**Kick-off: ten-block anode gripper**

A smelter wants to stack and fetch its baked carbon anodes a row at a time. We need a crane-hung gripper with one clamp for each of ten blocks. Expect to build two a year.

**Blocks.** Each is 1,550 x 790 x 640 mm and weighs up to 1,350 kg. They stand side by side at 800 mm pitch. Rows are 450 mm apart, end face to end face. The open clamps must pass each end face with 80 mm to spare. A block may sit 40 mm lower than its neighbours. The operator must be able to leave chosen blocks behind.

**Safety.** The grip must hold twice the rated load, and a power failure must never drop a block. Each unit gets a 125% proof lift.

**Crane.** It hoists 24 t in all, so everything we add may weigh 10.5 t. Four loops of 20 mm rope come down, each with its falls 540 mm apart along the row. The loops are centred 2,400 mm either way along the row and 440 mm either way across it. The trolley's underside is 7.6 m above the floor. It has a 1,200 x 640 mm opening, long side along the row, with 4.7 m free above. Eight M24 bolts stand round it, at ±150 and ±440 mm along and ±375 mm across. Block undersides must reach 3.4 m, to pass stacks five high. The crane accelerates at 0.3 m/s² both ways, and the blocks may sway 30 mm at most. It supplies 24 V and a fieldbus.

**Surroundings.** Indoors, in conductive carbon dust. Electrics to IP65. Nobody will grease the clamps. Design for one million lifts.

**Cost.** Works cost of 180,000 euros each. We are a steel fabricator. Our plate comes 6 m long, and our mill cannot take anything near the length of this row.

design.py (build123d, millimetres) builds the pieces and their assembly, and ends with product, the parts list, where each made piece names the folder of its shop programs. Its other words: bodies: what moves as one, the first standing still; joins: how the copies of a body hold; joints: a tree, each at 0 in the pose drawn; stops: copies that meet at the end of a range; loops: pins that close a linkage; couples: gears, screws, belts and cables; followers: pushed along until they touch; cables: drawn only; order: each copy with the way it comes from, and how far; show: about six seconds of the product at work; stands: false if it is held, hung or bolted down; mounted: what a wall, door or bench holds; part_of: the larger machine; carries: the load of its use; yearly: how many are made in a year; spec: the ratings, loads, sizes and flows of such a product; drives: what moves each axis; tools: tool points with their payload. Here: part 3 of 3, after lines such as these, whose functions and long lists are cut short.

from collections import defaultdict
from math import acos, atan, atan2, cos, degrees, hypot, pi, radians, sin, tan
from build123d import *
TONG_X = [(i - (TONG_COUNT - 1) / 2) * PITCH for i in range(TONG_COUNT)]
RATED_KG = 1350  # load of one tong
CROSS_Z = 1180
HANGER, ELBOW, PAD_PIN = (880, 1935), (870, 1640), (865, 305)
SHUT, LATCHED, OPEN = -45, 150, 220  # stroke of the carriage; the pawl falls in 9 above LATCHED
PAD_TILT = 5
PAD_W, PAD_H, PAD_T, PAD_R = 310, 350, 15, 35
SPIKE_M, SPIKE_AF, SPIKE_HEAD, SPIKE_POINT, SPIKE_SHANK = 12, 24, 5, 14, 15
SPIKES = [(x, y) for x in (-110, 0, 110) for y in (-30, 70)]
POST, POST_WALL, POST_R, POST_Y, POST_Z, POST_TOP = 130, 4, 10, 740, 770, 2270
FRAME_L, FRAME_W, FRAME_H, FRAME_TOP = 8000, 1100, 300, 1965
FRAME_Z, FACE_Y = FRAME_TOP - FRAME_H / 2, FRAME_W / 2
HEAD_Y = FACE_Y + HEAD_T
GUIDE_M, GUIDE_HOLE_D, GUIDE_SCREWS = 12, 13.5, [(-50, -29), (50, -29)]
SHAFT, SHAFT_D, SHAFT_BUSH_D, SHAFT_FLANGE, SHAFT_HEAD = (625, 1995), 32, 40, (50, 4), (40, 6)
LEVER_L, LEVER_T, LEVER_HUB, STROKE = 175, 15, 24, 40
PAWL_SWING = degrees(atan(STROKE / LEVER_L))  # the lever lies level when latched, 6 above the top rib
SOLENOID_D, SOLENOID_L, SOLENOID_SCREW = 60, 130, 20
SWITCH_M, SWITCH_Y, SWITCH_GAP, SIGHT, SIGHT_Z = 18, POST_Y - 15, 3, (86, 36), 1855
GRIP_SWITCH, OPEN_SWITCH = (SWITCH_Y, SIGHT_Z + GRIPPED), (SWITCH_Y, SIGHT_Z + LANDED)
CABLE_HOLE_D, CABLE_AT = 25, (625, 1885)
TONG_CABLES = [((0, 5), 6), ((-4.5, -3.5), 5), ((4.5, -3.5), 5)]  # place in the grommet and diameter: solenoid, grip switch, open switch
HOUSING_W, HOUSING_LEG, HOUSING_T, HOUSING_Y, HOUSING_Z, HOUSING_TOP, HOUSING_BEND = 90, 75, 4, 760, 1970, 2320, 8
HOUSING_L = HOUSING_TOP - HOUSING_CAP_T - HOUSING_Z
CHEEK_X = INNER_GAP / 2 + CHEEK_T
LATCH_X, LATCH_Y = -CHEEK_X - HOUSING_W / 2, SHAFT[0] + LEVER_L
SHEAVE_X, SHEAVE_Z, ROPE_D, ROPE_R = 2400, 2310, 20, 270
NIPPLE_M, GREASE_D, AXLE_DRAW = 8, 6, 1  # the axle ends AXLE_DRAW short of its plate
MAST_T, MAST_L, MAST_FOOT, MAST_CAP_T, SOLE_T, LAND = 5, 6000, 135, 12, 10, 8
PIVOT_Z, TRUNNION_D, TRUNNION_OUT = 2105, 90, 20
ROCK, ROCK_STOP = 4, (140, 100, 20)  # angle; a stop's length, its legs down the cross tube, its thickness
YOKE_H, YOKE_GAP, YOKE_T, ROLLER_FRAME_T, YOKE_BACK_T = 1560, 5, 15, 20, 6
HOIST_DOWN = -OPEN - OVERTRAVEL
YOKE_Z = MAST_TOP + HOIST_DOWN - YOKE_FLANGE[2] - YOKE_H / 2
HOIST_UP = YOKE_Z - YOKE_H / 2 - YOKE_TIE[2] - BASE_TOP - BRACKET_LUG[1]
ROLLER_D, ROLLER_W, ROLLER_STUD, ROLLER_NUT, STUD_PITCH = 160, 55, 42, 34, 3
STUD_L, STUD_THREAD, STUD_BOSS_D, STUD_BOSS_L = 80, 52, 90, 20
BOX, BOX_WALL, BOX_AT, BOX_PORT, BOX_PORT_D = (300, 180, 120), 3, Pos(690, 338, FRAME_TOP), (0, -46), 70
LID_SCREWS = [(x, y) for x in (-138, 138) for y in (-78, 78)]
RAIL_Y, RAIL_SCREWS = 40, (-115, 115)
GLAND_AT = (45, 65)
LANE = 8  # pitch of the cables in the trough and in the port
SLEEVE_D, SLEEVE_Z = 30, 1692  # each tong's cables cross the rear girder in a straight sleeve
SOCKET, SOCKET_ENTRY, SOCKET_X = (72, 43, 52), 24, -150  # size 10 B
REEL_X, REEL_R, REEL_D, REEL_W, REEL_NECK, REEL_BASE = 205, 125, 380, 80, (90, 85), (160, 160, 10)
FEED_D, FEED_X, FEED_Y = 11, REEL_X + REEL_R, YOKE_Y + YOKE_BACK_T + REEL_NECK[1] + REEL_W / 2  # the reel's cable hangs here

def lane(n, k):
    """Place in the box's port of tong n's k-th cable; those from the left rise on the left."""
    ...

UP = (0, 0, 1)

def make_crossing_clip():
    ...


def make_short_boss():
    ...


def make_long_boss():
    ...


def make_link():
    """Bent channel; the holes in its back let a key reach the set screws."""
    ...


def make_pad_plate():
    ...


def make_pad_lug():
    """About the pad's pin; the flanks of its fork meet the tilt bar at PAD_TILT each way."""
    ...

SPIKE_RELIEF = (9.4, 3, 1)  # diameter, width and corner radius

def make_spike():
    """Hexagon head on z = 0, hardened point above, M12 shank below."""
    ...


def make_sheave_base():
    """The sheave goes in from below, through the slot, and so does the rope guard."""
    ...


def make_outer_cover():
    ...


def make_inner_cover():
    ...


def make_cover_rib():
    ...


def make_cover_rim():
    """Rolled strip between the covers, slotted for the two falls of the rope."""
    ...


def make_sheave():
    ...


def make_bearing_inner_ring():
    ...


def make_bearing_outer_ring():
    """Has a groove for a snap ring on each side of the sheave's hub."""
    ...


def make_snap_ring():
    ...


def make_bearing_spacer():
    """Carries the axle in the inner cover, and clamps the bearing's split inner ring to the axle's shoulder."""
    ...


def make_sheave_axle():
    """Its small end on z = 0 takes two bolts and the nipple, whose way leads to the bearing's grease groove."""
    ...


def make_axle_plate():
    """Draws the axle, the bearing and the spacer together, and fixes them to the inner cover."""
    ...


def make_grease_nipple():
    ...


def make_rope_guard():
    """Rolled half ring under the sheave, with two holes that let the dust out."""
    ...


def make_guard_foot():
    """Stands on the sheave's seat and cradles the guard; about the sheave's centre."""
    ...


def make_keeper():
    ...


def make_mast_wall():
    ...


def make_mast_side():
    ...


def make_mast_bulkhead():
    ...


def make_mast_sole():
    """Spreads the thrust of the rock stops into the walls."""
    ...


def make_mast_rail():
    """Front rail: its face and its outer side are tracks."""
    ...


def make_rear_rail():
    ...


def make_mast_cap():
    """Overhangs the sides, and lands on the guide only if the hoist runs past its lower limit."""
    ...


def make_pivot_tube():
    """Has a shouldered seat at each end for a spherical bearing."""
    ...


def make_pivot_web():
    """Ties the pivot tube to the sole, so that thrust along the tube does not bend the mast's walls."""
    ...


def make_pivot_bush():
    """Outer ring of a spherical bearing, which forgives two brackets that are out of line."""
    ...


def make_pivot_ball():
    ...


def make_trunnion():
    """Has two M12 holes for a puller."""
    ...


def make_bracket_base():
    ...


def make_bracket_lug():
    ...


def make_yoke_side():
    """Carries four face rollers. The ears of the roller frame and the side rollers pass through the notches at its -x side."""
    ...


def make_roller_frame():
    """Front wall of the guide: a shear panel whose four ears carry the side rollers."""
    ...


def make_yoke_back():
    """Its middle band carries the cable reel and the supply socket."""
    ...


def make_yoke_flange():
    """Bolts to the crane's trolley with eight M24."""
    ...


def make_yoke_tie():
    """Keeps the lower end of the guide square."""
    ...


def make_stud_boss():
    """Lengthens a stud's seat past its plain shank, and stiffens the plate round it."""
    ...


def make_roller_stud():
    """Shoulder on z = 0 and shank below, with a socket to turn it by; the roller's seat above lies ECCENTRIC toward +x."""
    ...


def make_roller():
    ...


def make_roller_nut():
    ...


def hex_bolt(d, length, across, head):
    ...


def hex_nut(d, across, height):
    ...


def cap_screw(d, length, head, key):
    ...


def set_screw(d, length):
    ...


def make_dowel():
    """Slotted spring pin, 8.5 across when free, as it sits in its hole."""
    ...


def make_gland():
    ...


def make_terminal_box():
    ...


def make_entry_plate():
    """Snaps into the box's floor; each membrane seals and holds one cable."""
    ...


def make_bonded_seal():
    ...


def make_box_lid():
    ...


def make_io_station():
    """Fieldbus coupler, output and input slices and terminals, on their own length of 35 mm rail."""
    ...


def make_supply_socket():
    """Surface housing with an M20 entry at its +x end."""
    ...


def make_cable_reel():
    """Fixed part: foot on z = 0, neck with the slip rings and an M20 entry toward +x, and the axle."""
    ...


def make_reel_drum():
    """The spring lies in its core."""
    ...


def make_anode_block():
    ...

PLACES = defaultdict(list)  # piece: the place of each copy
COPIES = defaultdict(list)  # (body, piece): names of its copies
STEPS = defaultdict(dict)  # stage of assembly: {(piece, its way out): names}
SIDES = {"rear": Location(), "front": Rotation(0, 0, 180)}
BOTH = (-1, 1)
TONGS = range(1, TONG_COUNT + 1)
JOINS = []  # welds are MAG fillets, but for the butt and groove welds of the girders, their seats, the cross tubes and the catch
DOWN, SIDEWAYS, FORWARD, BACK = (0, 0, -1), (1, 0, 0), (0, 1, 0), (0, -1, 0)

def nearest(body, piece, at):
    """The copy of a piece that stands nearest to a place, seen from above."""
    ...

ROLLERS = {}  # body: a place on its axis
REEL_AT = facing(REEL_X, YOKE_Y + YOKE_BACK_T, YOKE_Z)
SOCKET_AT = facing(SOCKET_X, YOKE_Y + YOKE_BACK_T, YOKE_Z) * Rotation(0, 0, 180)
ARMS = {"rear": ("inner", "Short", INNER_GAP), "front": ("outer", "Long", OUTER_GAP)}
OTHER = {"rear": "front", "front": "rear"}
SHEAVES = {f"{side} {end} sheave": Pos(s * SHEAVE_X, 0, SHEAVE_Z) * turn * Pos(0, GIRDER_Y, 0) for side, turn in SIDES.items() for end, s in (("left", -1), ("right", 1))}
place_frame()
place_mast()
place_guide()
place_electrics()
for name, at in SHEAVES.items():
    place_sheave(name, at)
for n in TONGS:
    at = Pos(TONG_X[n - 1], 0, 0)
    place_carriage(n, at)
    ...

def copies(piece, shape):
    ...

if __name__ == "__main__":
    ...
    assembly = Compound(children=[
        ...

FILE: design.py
        *copies("Crossing clip", make_crossing_clip()),  # Crossing clip
        *copies("Short boss", make_short_boss()),  # Short boss
        *copies("Long boss", make_long_boss()),  # Long boss
        *copies("Link", make_link()),  # Link
        *copies("Pad plate", make_pad_plate()),  # Pad plate
        *copies("Pad lug", make_pad_lug()),  # Pad lug
        *copies("Spike", make_spike()),  # Spike
        *copies("Sheave base", make_sheave_base()),  # Sheave base
        *copies("Outer cover", make_outer_cover()),  # Outer cover
        *copies("Inner cover", make_inner_cover()),  # Inner cover
        *copies("Cover rib", make_cover_rib()),  # Cover rib
        *copies("Cover rim", make_cover_rim()),  # Cover rim
        *copies("Sheave", make_sheave()),  # Sheave
        *copies("Bearing inner ring", make_bearing_inner_ring()),  # Bearing inner ring
        *copies("Bearing outer ring", make_bearing_outer_ring()),  # Bearing outer ring
        *copies("Snap ring", make_snap_ring()),  # Snap ring
        *copies("Bearing spacer", make_bearing_spacer()),  # Bearing spacer
        *copies("Sheave axle", make_sheave_axle()),  # Sheave axle
        *copies("Axle plate", make_axle_plate()),  # Axle plate
        *copies("Grease nipple", make_grease_nipple()),  # Grease nipple
        *copies("Rope guard", make_rope_guard()),  # Rope guard
        *copies("Guard foot", make_guard_foot()),  # Guard foot
        *copies("Keeper", make_keeper()),  # Keeper
        *copies("Mast wall", make_mast_wall()),  # Mast wall
        *copies("Mast side", make_mast_side()),  # Mast side
        *copies("Mast bulkhead", make_mast_bulkhead()),  # Mast bulkhead
        *copies("Mast rail", make_mast_rail()),  # Mast rail
        *copies("Rear rail", make_rear_rail()),  # Rear rail
        *copies("Mast cap", make_mast_cap()),  # Mast cap
        *copies("Mast sole", make_mast_sole()),  # Mast sole
        *copies("Pivot tube", make_pivot_tube()),  # Pivot tube
        *copies("Pivot web", make_pivot_web()),  # Pivot web
        *copies("Pivot bush", make_pivot_bush()),  # Pivot bush
        *copies("Pivot ball", make_pivot_ball()),  # Pivot ball
        *copies("Trunnion", make_trunnion()),  # Trunnion
        *copies("Bracket base", make_bracket_base()),  # Bracket base
        *copies("Bracket lug", make_bracket_lug()),  # Bracket lug
        *copies("Yoke side", make_yoke_side()),  # Yoke side
        *copies("Yoke back", make_yoke_back()),  # Yoke back
        *copies("Yoke flange", make_yoke_flange()),  # Yoke flange
        *copies("Yoke tie", make_yoke_tie()),  # Yoke tie
        *copies("Roller frame", make_roller_frame()),  # Roller frame
        *copies("Stud boss", make_stud_boss()),  # Stud boss
        *copies("Roller stud", make_roller_stud()),  # Roller stud
        *copies("Roller", make_roller()),  # Roller
        *copies("Roller nut", make_roller_nut()),  # Roller nut
        *copies("Dowel", make_dowel()),  # Dowel
        *copies("Cable gland", make_gland()),  # Cable gland
        *copies("Terminal box", make_terminal_box()),  # Terminal box
        *copies("Entry plate", make_entry_plate()),  # Entry plate
        *copies("Bonded seal", make_bonded_seal()),  # Bonded seal
        *copies("Box lid", make_box_lid()),  # Box lid
        *copies("IO station", make_io_station()),  # IO station
        *copies("Supply socket", make_supply_socket()),  # Supply socket
        *copies("Cable reel", make_cable_reel()),  # Cable reel
        *copies("Reel drum", make_reel_drum()),  # Reel drum
        *copies("Anode block", make_anode_block()),  # Anode block
        *copies("Small screw", cap_screw(5, 10, 8.5, 4)),  # Small screw
        *copies("Seat bolt", hex_bolt(16, 30, 24, 10)),  # Seat bolt
        *copies("Keeper bolt", hex_bolt(10, 20, 16, 6.4)),  # Keeper bolt
        *copies("Box bolt", hex_bolt(6, 10, 10, 4)),  # Box bolt
        *copies("Reel bolt", hex_bolt(6, 16, 10, 4)),  # Reel bolt
        *copies("Gland nut", hex_nut(20, 24, 3)),  # Gland nut
        *copies("Cap screw", cap_screw(6, 16, 10, 5)),  # Cap screw
        *copies("Crossing screw", set_screw(12, 20)),  # Crossing screw
        *copies("Guide screw", cap_screw(GUIDE_M, 35, 18, 10)),  # Guide screw
        *copies("Head bolt", hex_bolt(16, 30, 24, 10)),  # Head bolt
        *copies("Pin screw", set_screw(10, 16)),  # Pin screw
    ])


# ================================================================ product
YELLOW, PALE = "#f7b500 paint", "#e6cfb6 paint"
PIN_STEEL, BRONZE, RAIL_STEEL = "alloy steel 42CrMo4", "phosphor bronze", "steel C45"


def thread(d, pitch, start, end, male=False):
    return {"male": male, "d": d, "pitch": pitch, "from": start, "to": end}


# Made pieces are yellow S355, unless they stand here with their material and finish.
MADE = {
    **dict.fromkeys(("Middle face plate", "End face plate", "Left face plate", "Middle web", "End web"), ("structural steel S355", PALE)),
    **dict.fromkeys(("Mast rail", "Rear rail"), (RAIL_STEEL, "#6f665f paint")),
    **dict.fromkeys(("Post guide", "Ring guide"), (BRONZE, "bronze")),
    **dict.fromkeys(("Short pin", "Long pin", "Crossing pin", "Pawl shaft", "Pawl", "Spike"), (PIN_STEEL, "blackened steel")),
    "Trunnion": (PIN_STEEL, "#77757a paint"),
    "Sheave axle": (PIN_STEEL, YELLOW),
    **dict.fromkeys(("Bearing spacer", "Shaft sleeve", "Latch lever"), ("structural steel S355", "zinc steel")),
}
SOLENOID = "pull solenoid 24 V 36 W, 40 mm stroke, 30 N, IP65, with a switch at each end of its stroke"
SWITCH = {"bought": "inductive proximity switch M18 x 1, 24 V PNP, normally closed, flush, 8 mm, IP67, with M12 plug", "material": "brass", "finish": "nickel", "grams": 70,
          "threads": [thread(SWITCH_M, 1, [0, 0, 0], [0, 0, POST / 2 + SWITCH_GAP - CHEEK_X], True)]}
ROLLER = "track roller 160 x 55 on eccentric stud M42 x 3, sealed, greased for life"
SHEAVE_BEARING = "cylindrical roller bearing SL04 5018 PP, sealed"
PIVOT_BEARING = "spherical plain bearing GE 50 UK-2RS, maintenance-free"
REEL = "spring cable reel with slip rings for 24 V 25 A and bus, 5 m of travel, IP65"
ENCLOSURE = "terminal box 300 x 180 x 120, IP65, with gasketed lid"


def dry_bush(sizes, grams):
    return {"bought": f"self-lubricating flanged bush {sizes}, bronze with graphite plugs", "material": "bronze", "finish": "bronze", "grams": grams}


def spring_ring(name, grams):
    return {"bought": name, "material": "spring steel", "finish": "blackened steel", "grams": grams, "flexible": True}


# Every screw, nut and spike is tightened with medium-strength threadlocker, which is not listed among the joins
BOUGHT = {
    "Head bolt": {"bought": "ISO4017 M16x30", "finish": YELLOW},
    "Seat bolt": {"bought": "ISO4017 M16x30", "finish": "blackened steel"},
    "Keeper bolt": {"bought": "ISO4017 M10x20", "finish": YELLOW},
    "Box bolt": {"bought": "ISO4017 M6x10"},
    "Reel bolt": {"bought": "ISO4017 M6x16"},
    "Guide screw": {"bought": "ISO4762 M12x35"},
    "Cap screw": {"bought": "ISO4762 M6x16"},
    "Small screw": {"bought": "ISO4762 M5x10"},
    "Pin screw": {"bought": "ISO4026 M10x16"},

    "Crossing screw": {"bought": "ISO4026 M12x20"},
    "Dowel": {"bought": "slotted spring pin ISO 8752 8 x 45", "material": "spring steel", "finish": "blackened steel", "grams": 11},
    "Pin bush": dry_bush("40 x 50 x 20", 165),
    "Crossing bush": dry_bush("50 x 60 x 25", 305),
    "Shaft bush": dry_bush("32 x 40 x 16", 80),
    "Pin clip": spring_ring("circlip DIN 471 40 x 1.75", 6),
    "Crossing clip": spring_ring("circlip DIN 471 50 x 2", 10),
    "Snap ring": spring_ring("snap ring WRE 140", 48),
    "Grease nipple": {"bought": "grease nipple DIN 71412 A M8 x 1", "material": "steel", "finish": "zinc steel", "grams": 4, "threads": [thread(NIPPLE_M, 1, [0, 0, 0], [0, 0, -5.5], True)]},
    "Cable gland": {"bought": "cable gland M20 x 1.5, IP68", "material": "brass", "finish": "nickel", "grams": 45, "threads": [thread(20, 1.5, [0, 0, 0], [0, 0, -8], True)]},
    "Gland nut": {"bought": "gland lock nut M20 x 1.5", "material": "brass", "finish": "nickel", "grams": 5, "threads": [thread(20, 1.5, [0, 0, 0], [0, 0, 3])]},
    "Entry plate": {"bought": "membrane cable entry plate, round 70, for 30 cables, IP65", "material": "rubber EPDM", "finish": "black rubber", "grams": 35},
    "Bonded seal": {"bought": "bonded seal 6.7 x 11 x 1, steel and NBR", "material": "steel", "finish": "zinc steel", "grams": 0.4},
    "Cheek grommet": {"bought": "split rubber grommet 25 for three cables, for 12 plate", "material": "rubber EPDM", "finish": "black rubber", "grams": 9},
    "Solenoid case": {"bought": SOLENOID, "material": "steel", "finish": "zinc steel", "grams": 2100,
                      "threads": [thread(6, 1, [s * SOLENOID_SCREW, 0, 0], [s * SOLENOID_SCREW, 0, -14]) for s in BOTH]},
    "Solenoid plunger": {"bought": SOLENOID, "material": "steel", "finish": "steel", "grams": 750},
    "Grip switch": SWITCH,
    "Open switch": SWITCH,
    "Sheave": {"bought": "rope sheave 540 for 20 mm rope, groove hardened", "material": "steel", "finish": "dark grey paint", "grams": 41000},
    "Bearing inner ring": {"bought": SHEAVE_BEARING, "material": "steel", "finish": "steel", "grams": 1700},
    "Bearing outer ring": {"bought": SHEAVE_BEARING, "material": "steel", "finish": "steel", "grams": 2100},
    "Pivot bush": {"bought": PIVOT_BEARING, "material": "steel", "finish": "steel", "grams": 290},
    "Pivot ball": {"bought": PIVOT_BEARING, "material": "steel", "finish": "steel", "grams": 270},
    "Roller stud": {"bought": ROLLER, "material": "steel", "finish": "steel", "grams": 2600, "threads": [thread(ROLLER_STUD, STUD_PITCH, [0, 0, STUD_THREAD - STUD_L], [0, 0, -STUD_L], True)]},
    "Roller": {"bought": ROLLER, "material": "steel", "finish": "steel", "grams": 6800},
    "Roller nut": {"bought": "hexagon nut ISO 8673 M42 x 3", "material": "steel", "finish": "zinc steel", "grams": 650, "threads": [thread(ROLLER_STUD, STUD_PITCH, [0, 0, 0], [0, 0, ROLLER_NUT])]},
    "Cable reel": {"bought": REEL, "material": "steel", "finish": "grey paint", "grams": 5000},
    "Reel drum": {"bought": REEL, "material": "steel", "finish": "grey paint", "grams": 9000},
    "Terminal box": {"bought": ENCLOSURE, "material": "aluminium", "finish": "light grey paint", "grams": 1900,
                     "threads": [thread(6, 1, [x, y, BOX[2]], [x, y, BOX[2] - 18]) for x, y in LID_SCREWS]
                     + [thread(5, 0.8, [x, RAIL_Y, BOX_WALL + 10], [x, RAIL_Y, BOX_WALL - 1]) for x in RAIL_SCREWS]
                     + [thread(20, 1.5, [-BOX[0] / 2, *GLAND_AT], [BOX_WALL - BOX[0] / 2, *GLAND_AT])]},
    "Box lid": {"bought": ENCLOSURE, "material": "aluminium", "finish": "light grey paint", "grams": 450},
    "IO station": {"bought": "fieldbus I/O station 24 V on its rail: 10 outputs of 2 A, 40 inputs, terminals", "material": "PA6", "finish": "light grey plastic", "grams": 950},
    "Supply socket": {"bought": "keyed industrial connector in surface housing, size 10 B, 24 V 35 A and bus, IP65", "material": "aluminium", "finish": "grey paint", "grams": 300,
                      "threads": [thread(20, 1.5, [SOCKET[0] / 2, 0, SOCKET_ENTRY], [SOCKET[0] / 2 - 12, 0, SOCKET_ENTRY])]},
    "Anode block": {"bought": "baked carbon anode 1550 x 790 x 640", "material": "carbon", "finish": "#1d1b1a paint", "grams": 1200000, "prop": True},
}
PLANNED_THREADS = {
    "Spike": [thread(SPIKE_M, 1.75, [0, 0, -SPIKE_RELIEF[1]], [0, 0, -SPIKE_SHANK], True)],
    "Pad plate": [thread(SPIKE_M, 1.75, [x, y, 0], [x, y, PAD_T]) for x, y in SPIKES],
}


def piece_entry(piece):
    if piece in BOUGHT:
        return BOUGHT[piece]
    material, finish = MADE.get(piece, ("structural steel S355", YELLOW))
    threads = {"threads": PLANNED_THREADS[piece]} if piece in PLANNED_THREADS else {}
    return {"folder": piece.lower().replace(" ", "_"), "material": material, "finish": finish, **threads}


def copy_of(body, piece, k=0):
    return COPIES[body, piece][k]


def of_tong(n, piece, k=0):
    """The k-th copy of a piece that tong n has on the frame."""
    names = COPIES["frame", piece]
    return names[TONGS.index(n) * len(names) // len(TONGS) + k]


def hinge(name, on, moves, at, axis=(1, 0, 0), **more):
    return {"name": name, "type": "hinge", "on": on, "moves": moves, "at": list(at), "axis": list(axis), **more}


def slide(name, on, moves, at, stroke, axis=UP, **more):
    return {"name": name, "type": "slide", "on": on, "moves": moves, "at": list(at), "axis": list(axis), "range": list(stroke), **more}


bodies = defaultdict(list, crane=[])
for (body, piece), names in COPIES.items():
    bodies[body] += names

joints = [
    slide("hoist", "crane", "mast", (0, 0, YOKE_Z), (HOIST_DOWN, HOIST_UP), holds_by="load"),
    hinge("mast foot", "mast", "frame", (0, 0, PIVOT_Z), FORWARD, range=[-ROCK, ROCK], holds_by="load"),
    *[hinge(name, "frame", name, at.position, FORWARD) for name, at in SHEAVES.items()],
    *[hinge(name, "crane", name, at.position, [round(v) for v in at.z_axis.direction]) for name, at in ROLLERS.items()],
    hinge("reel", "crane", "reel", REEL_AT.position, FORWARD),
]
stops = [{"joint": "hoist", "at": HOIST_DOWN, "between": ["Mast cap-1", "Yoke flange-1"]},
         {"joint": "hoist", "at": HOIST_UP, "between": ["Bracket lug-1", "Yoke tie-1"]},
         {"joint": "mast foot", "at": ROCK, "between": ["Mast sole-1", "Rock stop-1"]},
         {"joint": "mast foot", "at": -ROCK, "between": ["Mast sole-1", "Rock stop-3"]}]
couples = [{"follows": name, "drive": "hoist", "friction": True,
            "between": [copy_of(name, "Roller"), nearest("mast", "Rear rail" if at.position.Y > 0 else "Mast rail", at)]} for name, at in ROLLERS.items()]
loops, followers, drives = [], [], []
for n in TONGS:
    x, carriage = TONG_X[n - 1], f"carriage {n}"
    joints.append(slide(f"tong {n}", "frame", carriage, (x, 0, CROSS_Z), (SHUT, OPEN), holds_by="load"))
    stops += [{"joint": f"tong {n}", "at": SHUT, "between": [copy_of(f"inner arm {n}", "Arm plate"), copy_of(carriage, "Stop bar", 1)]},
              {"joint": f"tong {n}", "at": OPEN, "between": [copy_of(carriage, "Stop block"), of_tong(n, "Ring guide")]}]
    for side, s in (("rear", 1), ("front", -1)):
        arm, link, pad = f"{ARMS[side][0]} arm {n}", f"{side} link {n}", f"{side} pad {n}"
        joints += [hinge(arm, carriage, arm, (x, 0, CROSS_Z), (s, 0, 0)),
                   hinge(link, "frame", link, (x, s * HANGER[0], HANGER[1]), (s, 0, 0)),
                   hinge(pad, arm, pad, (x, s * PAD_PIN[0], PAD_PIN[1]), (s, 0, 0), range=[-PAD_TILT, PAD_TILT], holds_by="load")]
        loops.append({"between": [link, f"{ARMS[OTHER[side]][0]} arm {n}"], "at": [x, s * ELBOW[0], ELBOW[1]], "axis": [1, 0, 0]})
        stops += [{"joint": pad, "at": t * PAD_TILT, "between": [copy_of(pad, "Pad lug"), copy_of(arm, f"{ARMS[side][1]} tilt bar")]} for t in BOTH]
    # The plunger may drop at any stroke of the tong; the pawl then leans on the rear post until the window comes before it.
    joints += [slide(f"latch {n}", "frame", f"plunger {n}", (x + LATCH_X, LATCH_Y, SHAFT[1] + STROKE), (-STROKE, 0)),
               hinge(f"pawl {n}", "frame", f"pawl {n}", (x, *SHAFT), range=[-PAWL_SWING, 0]),
               slide(f"block {n}", carriage, f"block {n}", (x, 0, 0), (0, 1500), DOWN, loose=True)]
    solenoid = [of_tong(n, "Solenoid case"), copy_of(f"plunger {n}", "Solenoid plunger")]
    followers.append({"joint": f"pawl {n}", "between": [copy_of(f"pawl {n}", "Latch lever"), solenoid[1]], "toward": -1})
    stops += [{"joint": f"latch {n}", "at": end, "between": solenoid} for end in (0, -STROKE)]
    stops.append({"joint": f"pawl {n}", "at": -PAWL_SWING, "between": [copy_of(f"pawl {n}", "Pawl"), of_tong(n, "Head flange")]})
    drives.append({"joint": f"latch {n}", "by": solenoid, "rated": 30, "peak": 40, "speed": 200})


def steps(*stages):
    return [{"put": names, "path": moves} for stage in stages for (piece, moves), names in STEPS[stage].items()]


def unit_steps(stage):
    """The fixed and the moving part of a bought unit go in together."""
    merged = {}
    for step in steps(stage):
        merged.setdefault(step["path"], {**step, "put": []})["put"] += step["put"]
    return list(merged.values())


def aside(name, way=UP, travel=100, build=None, **move):
    """A group that is built aside and then put in."""
    return [{"group": name, "steps": build or steps(name)}, {"put": [f"@{name}"], **(move or {"from": list(way), "travel": travel})}]


def girder_steps(side, inward):
    return steps(f"{side} face") + aside(f"{side} web", inward) + steps(f"{side} girder")


def sheave_block(name):
    sheave, outer, inner, *snap_rings = steps(f"{name} wheel")
    wheel = [sheave, {**outer, "put": outer["put"] + inner["put"]}, *snap_rings]
    return aside(f"{name} block", UP, 800, steps(f"{name} housing") + aside(f"{name} wheel", DOWN, 700, wheel) + steps(f"{name} block"))


tongs = (steps("carriages") + aside("inner arms", UP, 2100) + aside("outer arms", path=[[0, 0, 720], [0, -200, 0], [0, 0, 1400]]) + steps("crossing pins")
         + aside("rear pads", DOWN, 400) + aside("front pads", DOWN, 400) + steps("pad pins"))
# Each weldment is machined and painted before its bushes and fittings go in.
order = [
    *girder_steps("rear", BACK), *steps("cross tubes"), *aside("front girder", BACK, 100, girder_steps("front", FORWARD)), *steps("frame ends", "troughs", "rope guards"),
    *aside("rear heads", FORWARD, 100, steps("rear heads", "rear head fittings", "pawls") + unit_steps("solenoids")),
    *aside("front heads", BACK, 100, steps("front heads", "front head fittings")),
    *steps("head bolts", "wiring"),
    *aside("rear links", DOWN, 450), *aside("front links", DOWN, 450), *steps("hanger pins"),
    *aside("tongs", DOWN, 750, tongs), *steps("elbow pins"),
    *[step for name in SHEAVES for step in sheave_block(name)], *steps("sheave bolts"),
    *aside("rear bracket"), *aside("front bracket"), *steps("bracket bolts", "electrics"),
    *aside("yoke", UP, 100, steps("yoke") + unit_steps("rollers") + steps("roller nuts") + unit_steps("reel") + steps("supply")),
    *aside("mast", UP, MAST_L, steps("mast") + unit_steps("pivot bearings")),
    *steps("rear trunnion", "front trunnion", "blocks"),
]

# Supply: 24 V DC (PELV) from the crane's cabinet, where both rails are fused, to the supply socket on the fixed guide. One hybrid cable
#   (2 x 2.5 and 2 x 0.75 mm2, bus pair, screen to the box) runs on through the slip rings of the spring reel and down to the I/O station.
#   Logic rail, 24 V 1 A, fuse 2 A: the station and four inputs for each tong: grip switch, open switch, solenoid in, solenoid out.
#   Solenoid rail, 24 V 15 A, fuse 20 A, cut by the crane's stop circuit: ten short-circuit-proof outputs of 2 A, one to each solenoid of 1.5 A.
#   Block held: grip switch on. Landed, pawl free: open switch on. Latched: solenoid out, and the grip switch has stayed off while the frame rose by the tong's stroke.
#   The crane lowers until all ten are landed, and hoists clear only when each tong reports either held or latched, as ordered.
#   Without current the pawls fall toward the posts; they can hold a tong open, but never open a loaded one.
#   Each solenoid has a 5-core cable (coil, two switches) and each proximity switch a 3-core one, with M12 plugs; they are tied into the open trough.
#   The winch, its brakes and encoders, its limit and slack-rope switches and the stop buttons are the crane's.
def cable(d, corners, finish="black rubber"):
    """A cable from corner to corner, (body, point) each, bent at 3.5 diameters."""
    points = [Vector(p) for _, p in corners]
    ways = [(b - a).normalized() for a, b in zip(points, points[1:])]
    through = [(corners[0][0], points[0], ways[0])]
    for (body, _), p, a, b in zip(corners[1:], points[1:], ways, ways[1:]):
        lead = 3.5 * d * tan(radians(a.get_angle(b) / 2))
        through += [(body, p - a * lead, a), (body, p + b * lead, b)]
    through.append((corners[-1][0], points[-1], ways[-1]))
    return {"d": d, "finish": finish, "through": [[body, [round(v, 1) for v in p], [round(v, 3) for v in way]] for body, p, way in through]}


def tong_cable(n, k, start):
    """From a plug on the rear head through its cheek, down behind the guide, through the girder's sleeve, along the trough and up to the station."""
    x, box, ((u, v), d), (shift, aside_y) = TONG_X[n - 1], BOX_AT.position, TONG_CABLES[k], lane(n, k)
    port, y, bed = box.X + BOX_PORT[0] + shift, box.Y + BOX_PORT[1] + aside_y, FRAME_TOP - FRAME_H + (k + 0.5) * LANE
    terminal, (hole_y, hole_z), drop_y = box.X - 48 + 5 * (len(TONG_CABLES) * (n - 1) + k), (CABLE_AT[0] + u, CABLE_AT[1] + v), HEAD_Y + 28 + v
    on_head = start + [(LATCH_X - 35, hole_y, hole_z), (-55, hole_y, hole_z), (u, drop_y, FRAME_Z), (u, drop_y, SLEEVE_Z + v), (u, y, SLEEVE_Z + v)]
    corners = [(x + p[0], *p[1:]) for p in on_head] + [(x + (100 if x < port else -100), y, bed), (port, y, bed), (port, y, box.Z + 108),
                                                       (terminal, box.Y + RAIL_Y + 20, box.Z + 108), (terminal, box.Y + RAIL_Y + 20, box.Z + STATION_TOP)]
    return cable(d, [("frame", p) for p in corners])


def rope(at):
    """Both falls of a crane rope, round one sheave."""
    x, y, z = at.position
    bight = [["frame", [round(x - ROPE_R * cos(a), 1), y, round(z - ROPE_R * sin(a), 1)], [round(sin(a), 3), 0, round(-cos(a), 3)]] for a in [k * pi / 6 for k in range(7)]]
    top = YOKE_Z + YOKE_H / 2
    return {"d": ROPE_D, "finish": "dark grey paint", "through": [["crane", [x - ROPE_R, y, top], DOWN], *bight, ["crane", [x + ROPE_R, y, top], UP]]}


STATION_TOP, PLUG_Z = BOX_WALL + 10 + 66.5, HOUSING_Z + HOUSING_L - 25
gland = (BOX_AT * Pos(-BOX[0] / 2, *GLAND_AT)).position
cables = [rope(at) for at in SHEAVES.values()] + [
    cable(FEED_D, [("crane", (at * Pos(x, 0, SOCKET_ENTRY)).position) for at, x in ((SOCKET_AT, SOCKET[0] / 2 - 20), (REEL_AT, REEL_NECK[0] / 2 - 5))]),
    cable(FEED_D, [("crane", (FEED_X, FEED_Y, YOKE_Z)), ("frame", (FEED_X, FEED_Y, gland.Z)), ("frame", (FEED_X + 70, FEED_Y, gland.Z)), ("frame", gland - (60, 0, 0)), ("frame", gland + (50, 0, 0))])]
for n in TONGS:
    cables += [tong_cable(n, 0, [(LATCH_X, LATCH_Y + 60, PLUG_Z), (LATCH_X, LATCH_Y + 90, PLUG_Z), (LATCH_X, LATCH_Y + 90, CABLE_AT[1] + 55), (LATCH_X - 35, CABLE_AT[0] + 70, CABLE_AT[1] + 40)]),
               tong_cable(n, 1, [(-CHEEK_X - 42, *GRIP_SWITCH), (LATCH_X - 35, *GRIP_SWITCH)]),
               tong_cable(n, 2, [(-CHEEK_X - 42, *OPEN_SWITCH), (LATCH_X - 35, *OPEN_SWITCH)])]


def all_tongs(joint, value):
    return {f"{joint} {n}": value for n in TONGS}


def hoist(height):
    """The sheaves roll on their outer falls, which the crane holds fast, and the reel takes up its cable."""
    sheaves = {name: round(degrees(height / ROPE_R) * (1 if at.position.X > 0 else -1), 1) for name, at in SHEAVES.items()}
    return {"hoist": height, "reel": round(-degrees(height / REEL_R), 1), **sheaves}


CLEAR, ALL_OPEN = 700, all_tongs("tong", OPEN)
show = [
    {"move": {**hoist(-OPEN), **ALL_OPEN}, "seconds": 0.9},  # set down: the tongs open
    {"move": all_tongs("latch", -STROKE), "seconds": 0.25},  # the pawls fall in
    {"move": {**hoist(-LATCHED), **all_tongs("tong", LATCHED)}, "seconds": 0.15},
    {"move": {**hoist(CLEAR - LATCHED), **all_tongs("block", CLEAR)}, "seconds": 0.9},  # away, empty and open
    {"move": {**hoist(-LATCHED), **all_tongs("block", 0)}, "seconds": 0.9},  # down onto the row again
    {"move": {**hoist(-OPEN), **ALL_OPEN}, "seconds": 0.15},
    {"move": all_tongs("latch", 0), "seconds": 0.25},  # the solenoids lift the pawls
    {"move": {**hoist(0), **all_tongs("tong", 0)}, "seconds": 0.9},  # hoisting closes the pads
    {"move": hoist(1900), "seconds": 1.8},  # and lifts all ten blocks
]

product = {
    "name": "Ten-tong anode block gripper",
    "yearly": 2,
    "part_of": "anode stacking crane",
    "stands": False,
    "mounted": COPIES["crane", "Yoke flange"],
    "pieces": {piece: piece_entry(piece) for piece in PLACES},
    "bodies": dict(bodies),
    "joins": JOINS,
    "joints": joints,
    "stops": stops,
    "loops": loops,
    "followers": followers,
    "couples": couples,
    "drives": drives,
    "tools": [{"on": copy_of(f"carriage {n}", "Landing plate"), "at": [TONG_X[n - 1], 0, PAD_PIN[1]], "payload_kg": RATED_KG} for n in TONGS],
    "carries": [{"on": [copy_of(f"{side} pad {n}", "Pad plate") for side in SIDES], "newtons": round(9.81 * RATED_KG)} for n in TONGS],
    "cables": cables,
    "order": order,
    "show": show,
    "spec": {"grams": 8300000, "volts": 24, "watts": 385, "ip": 65},
}
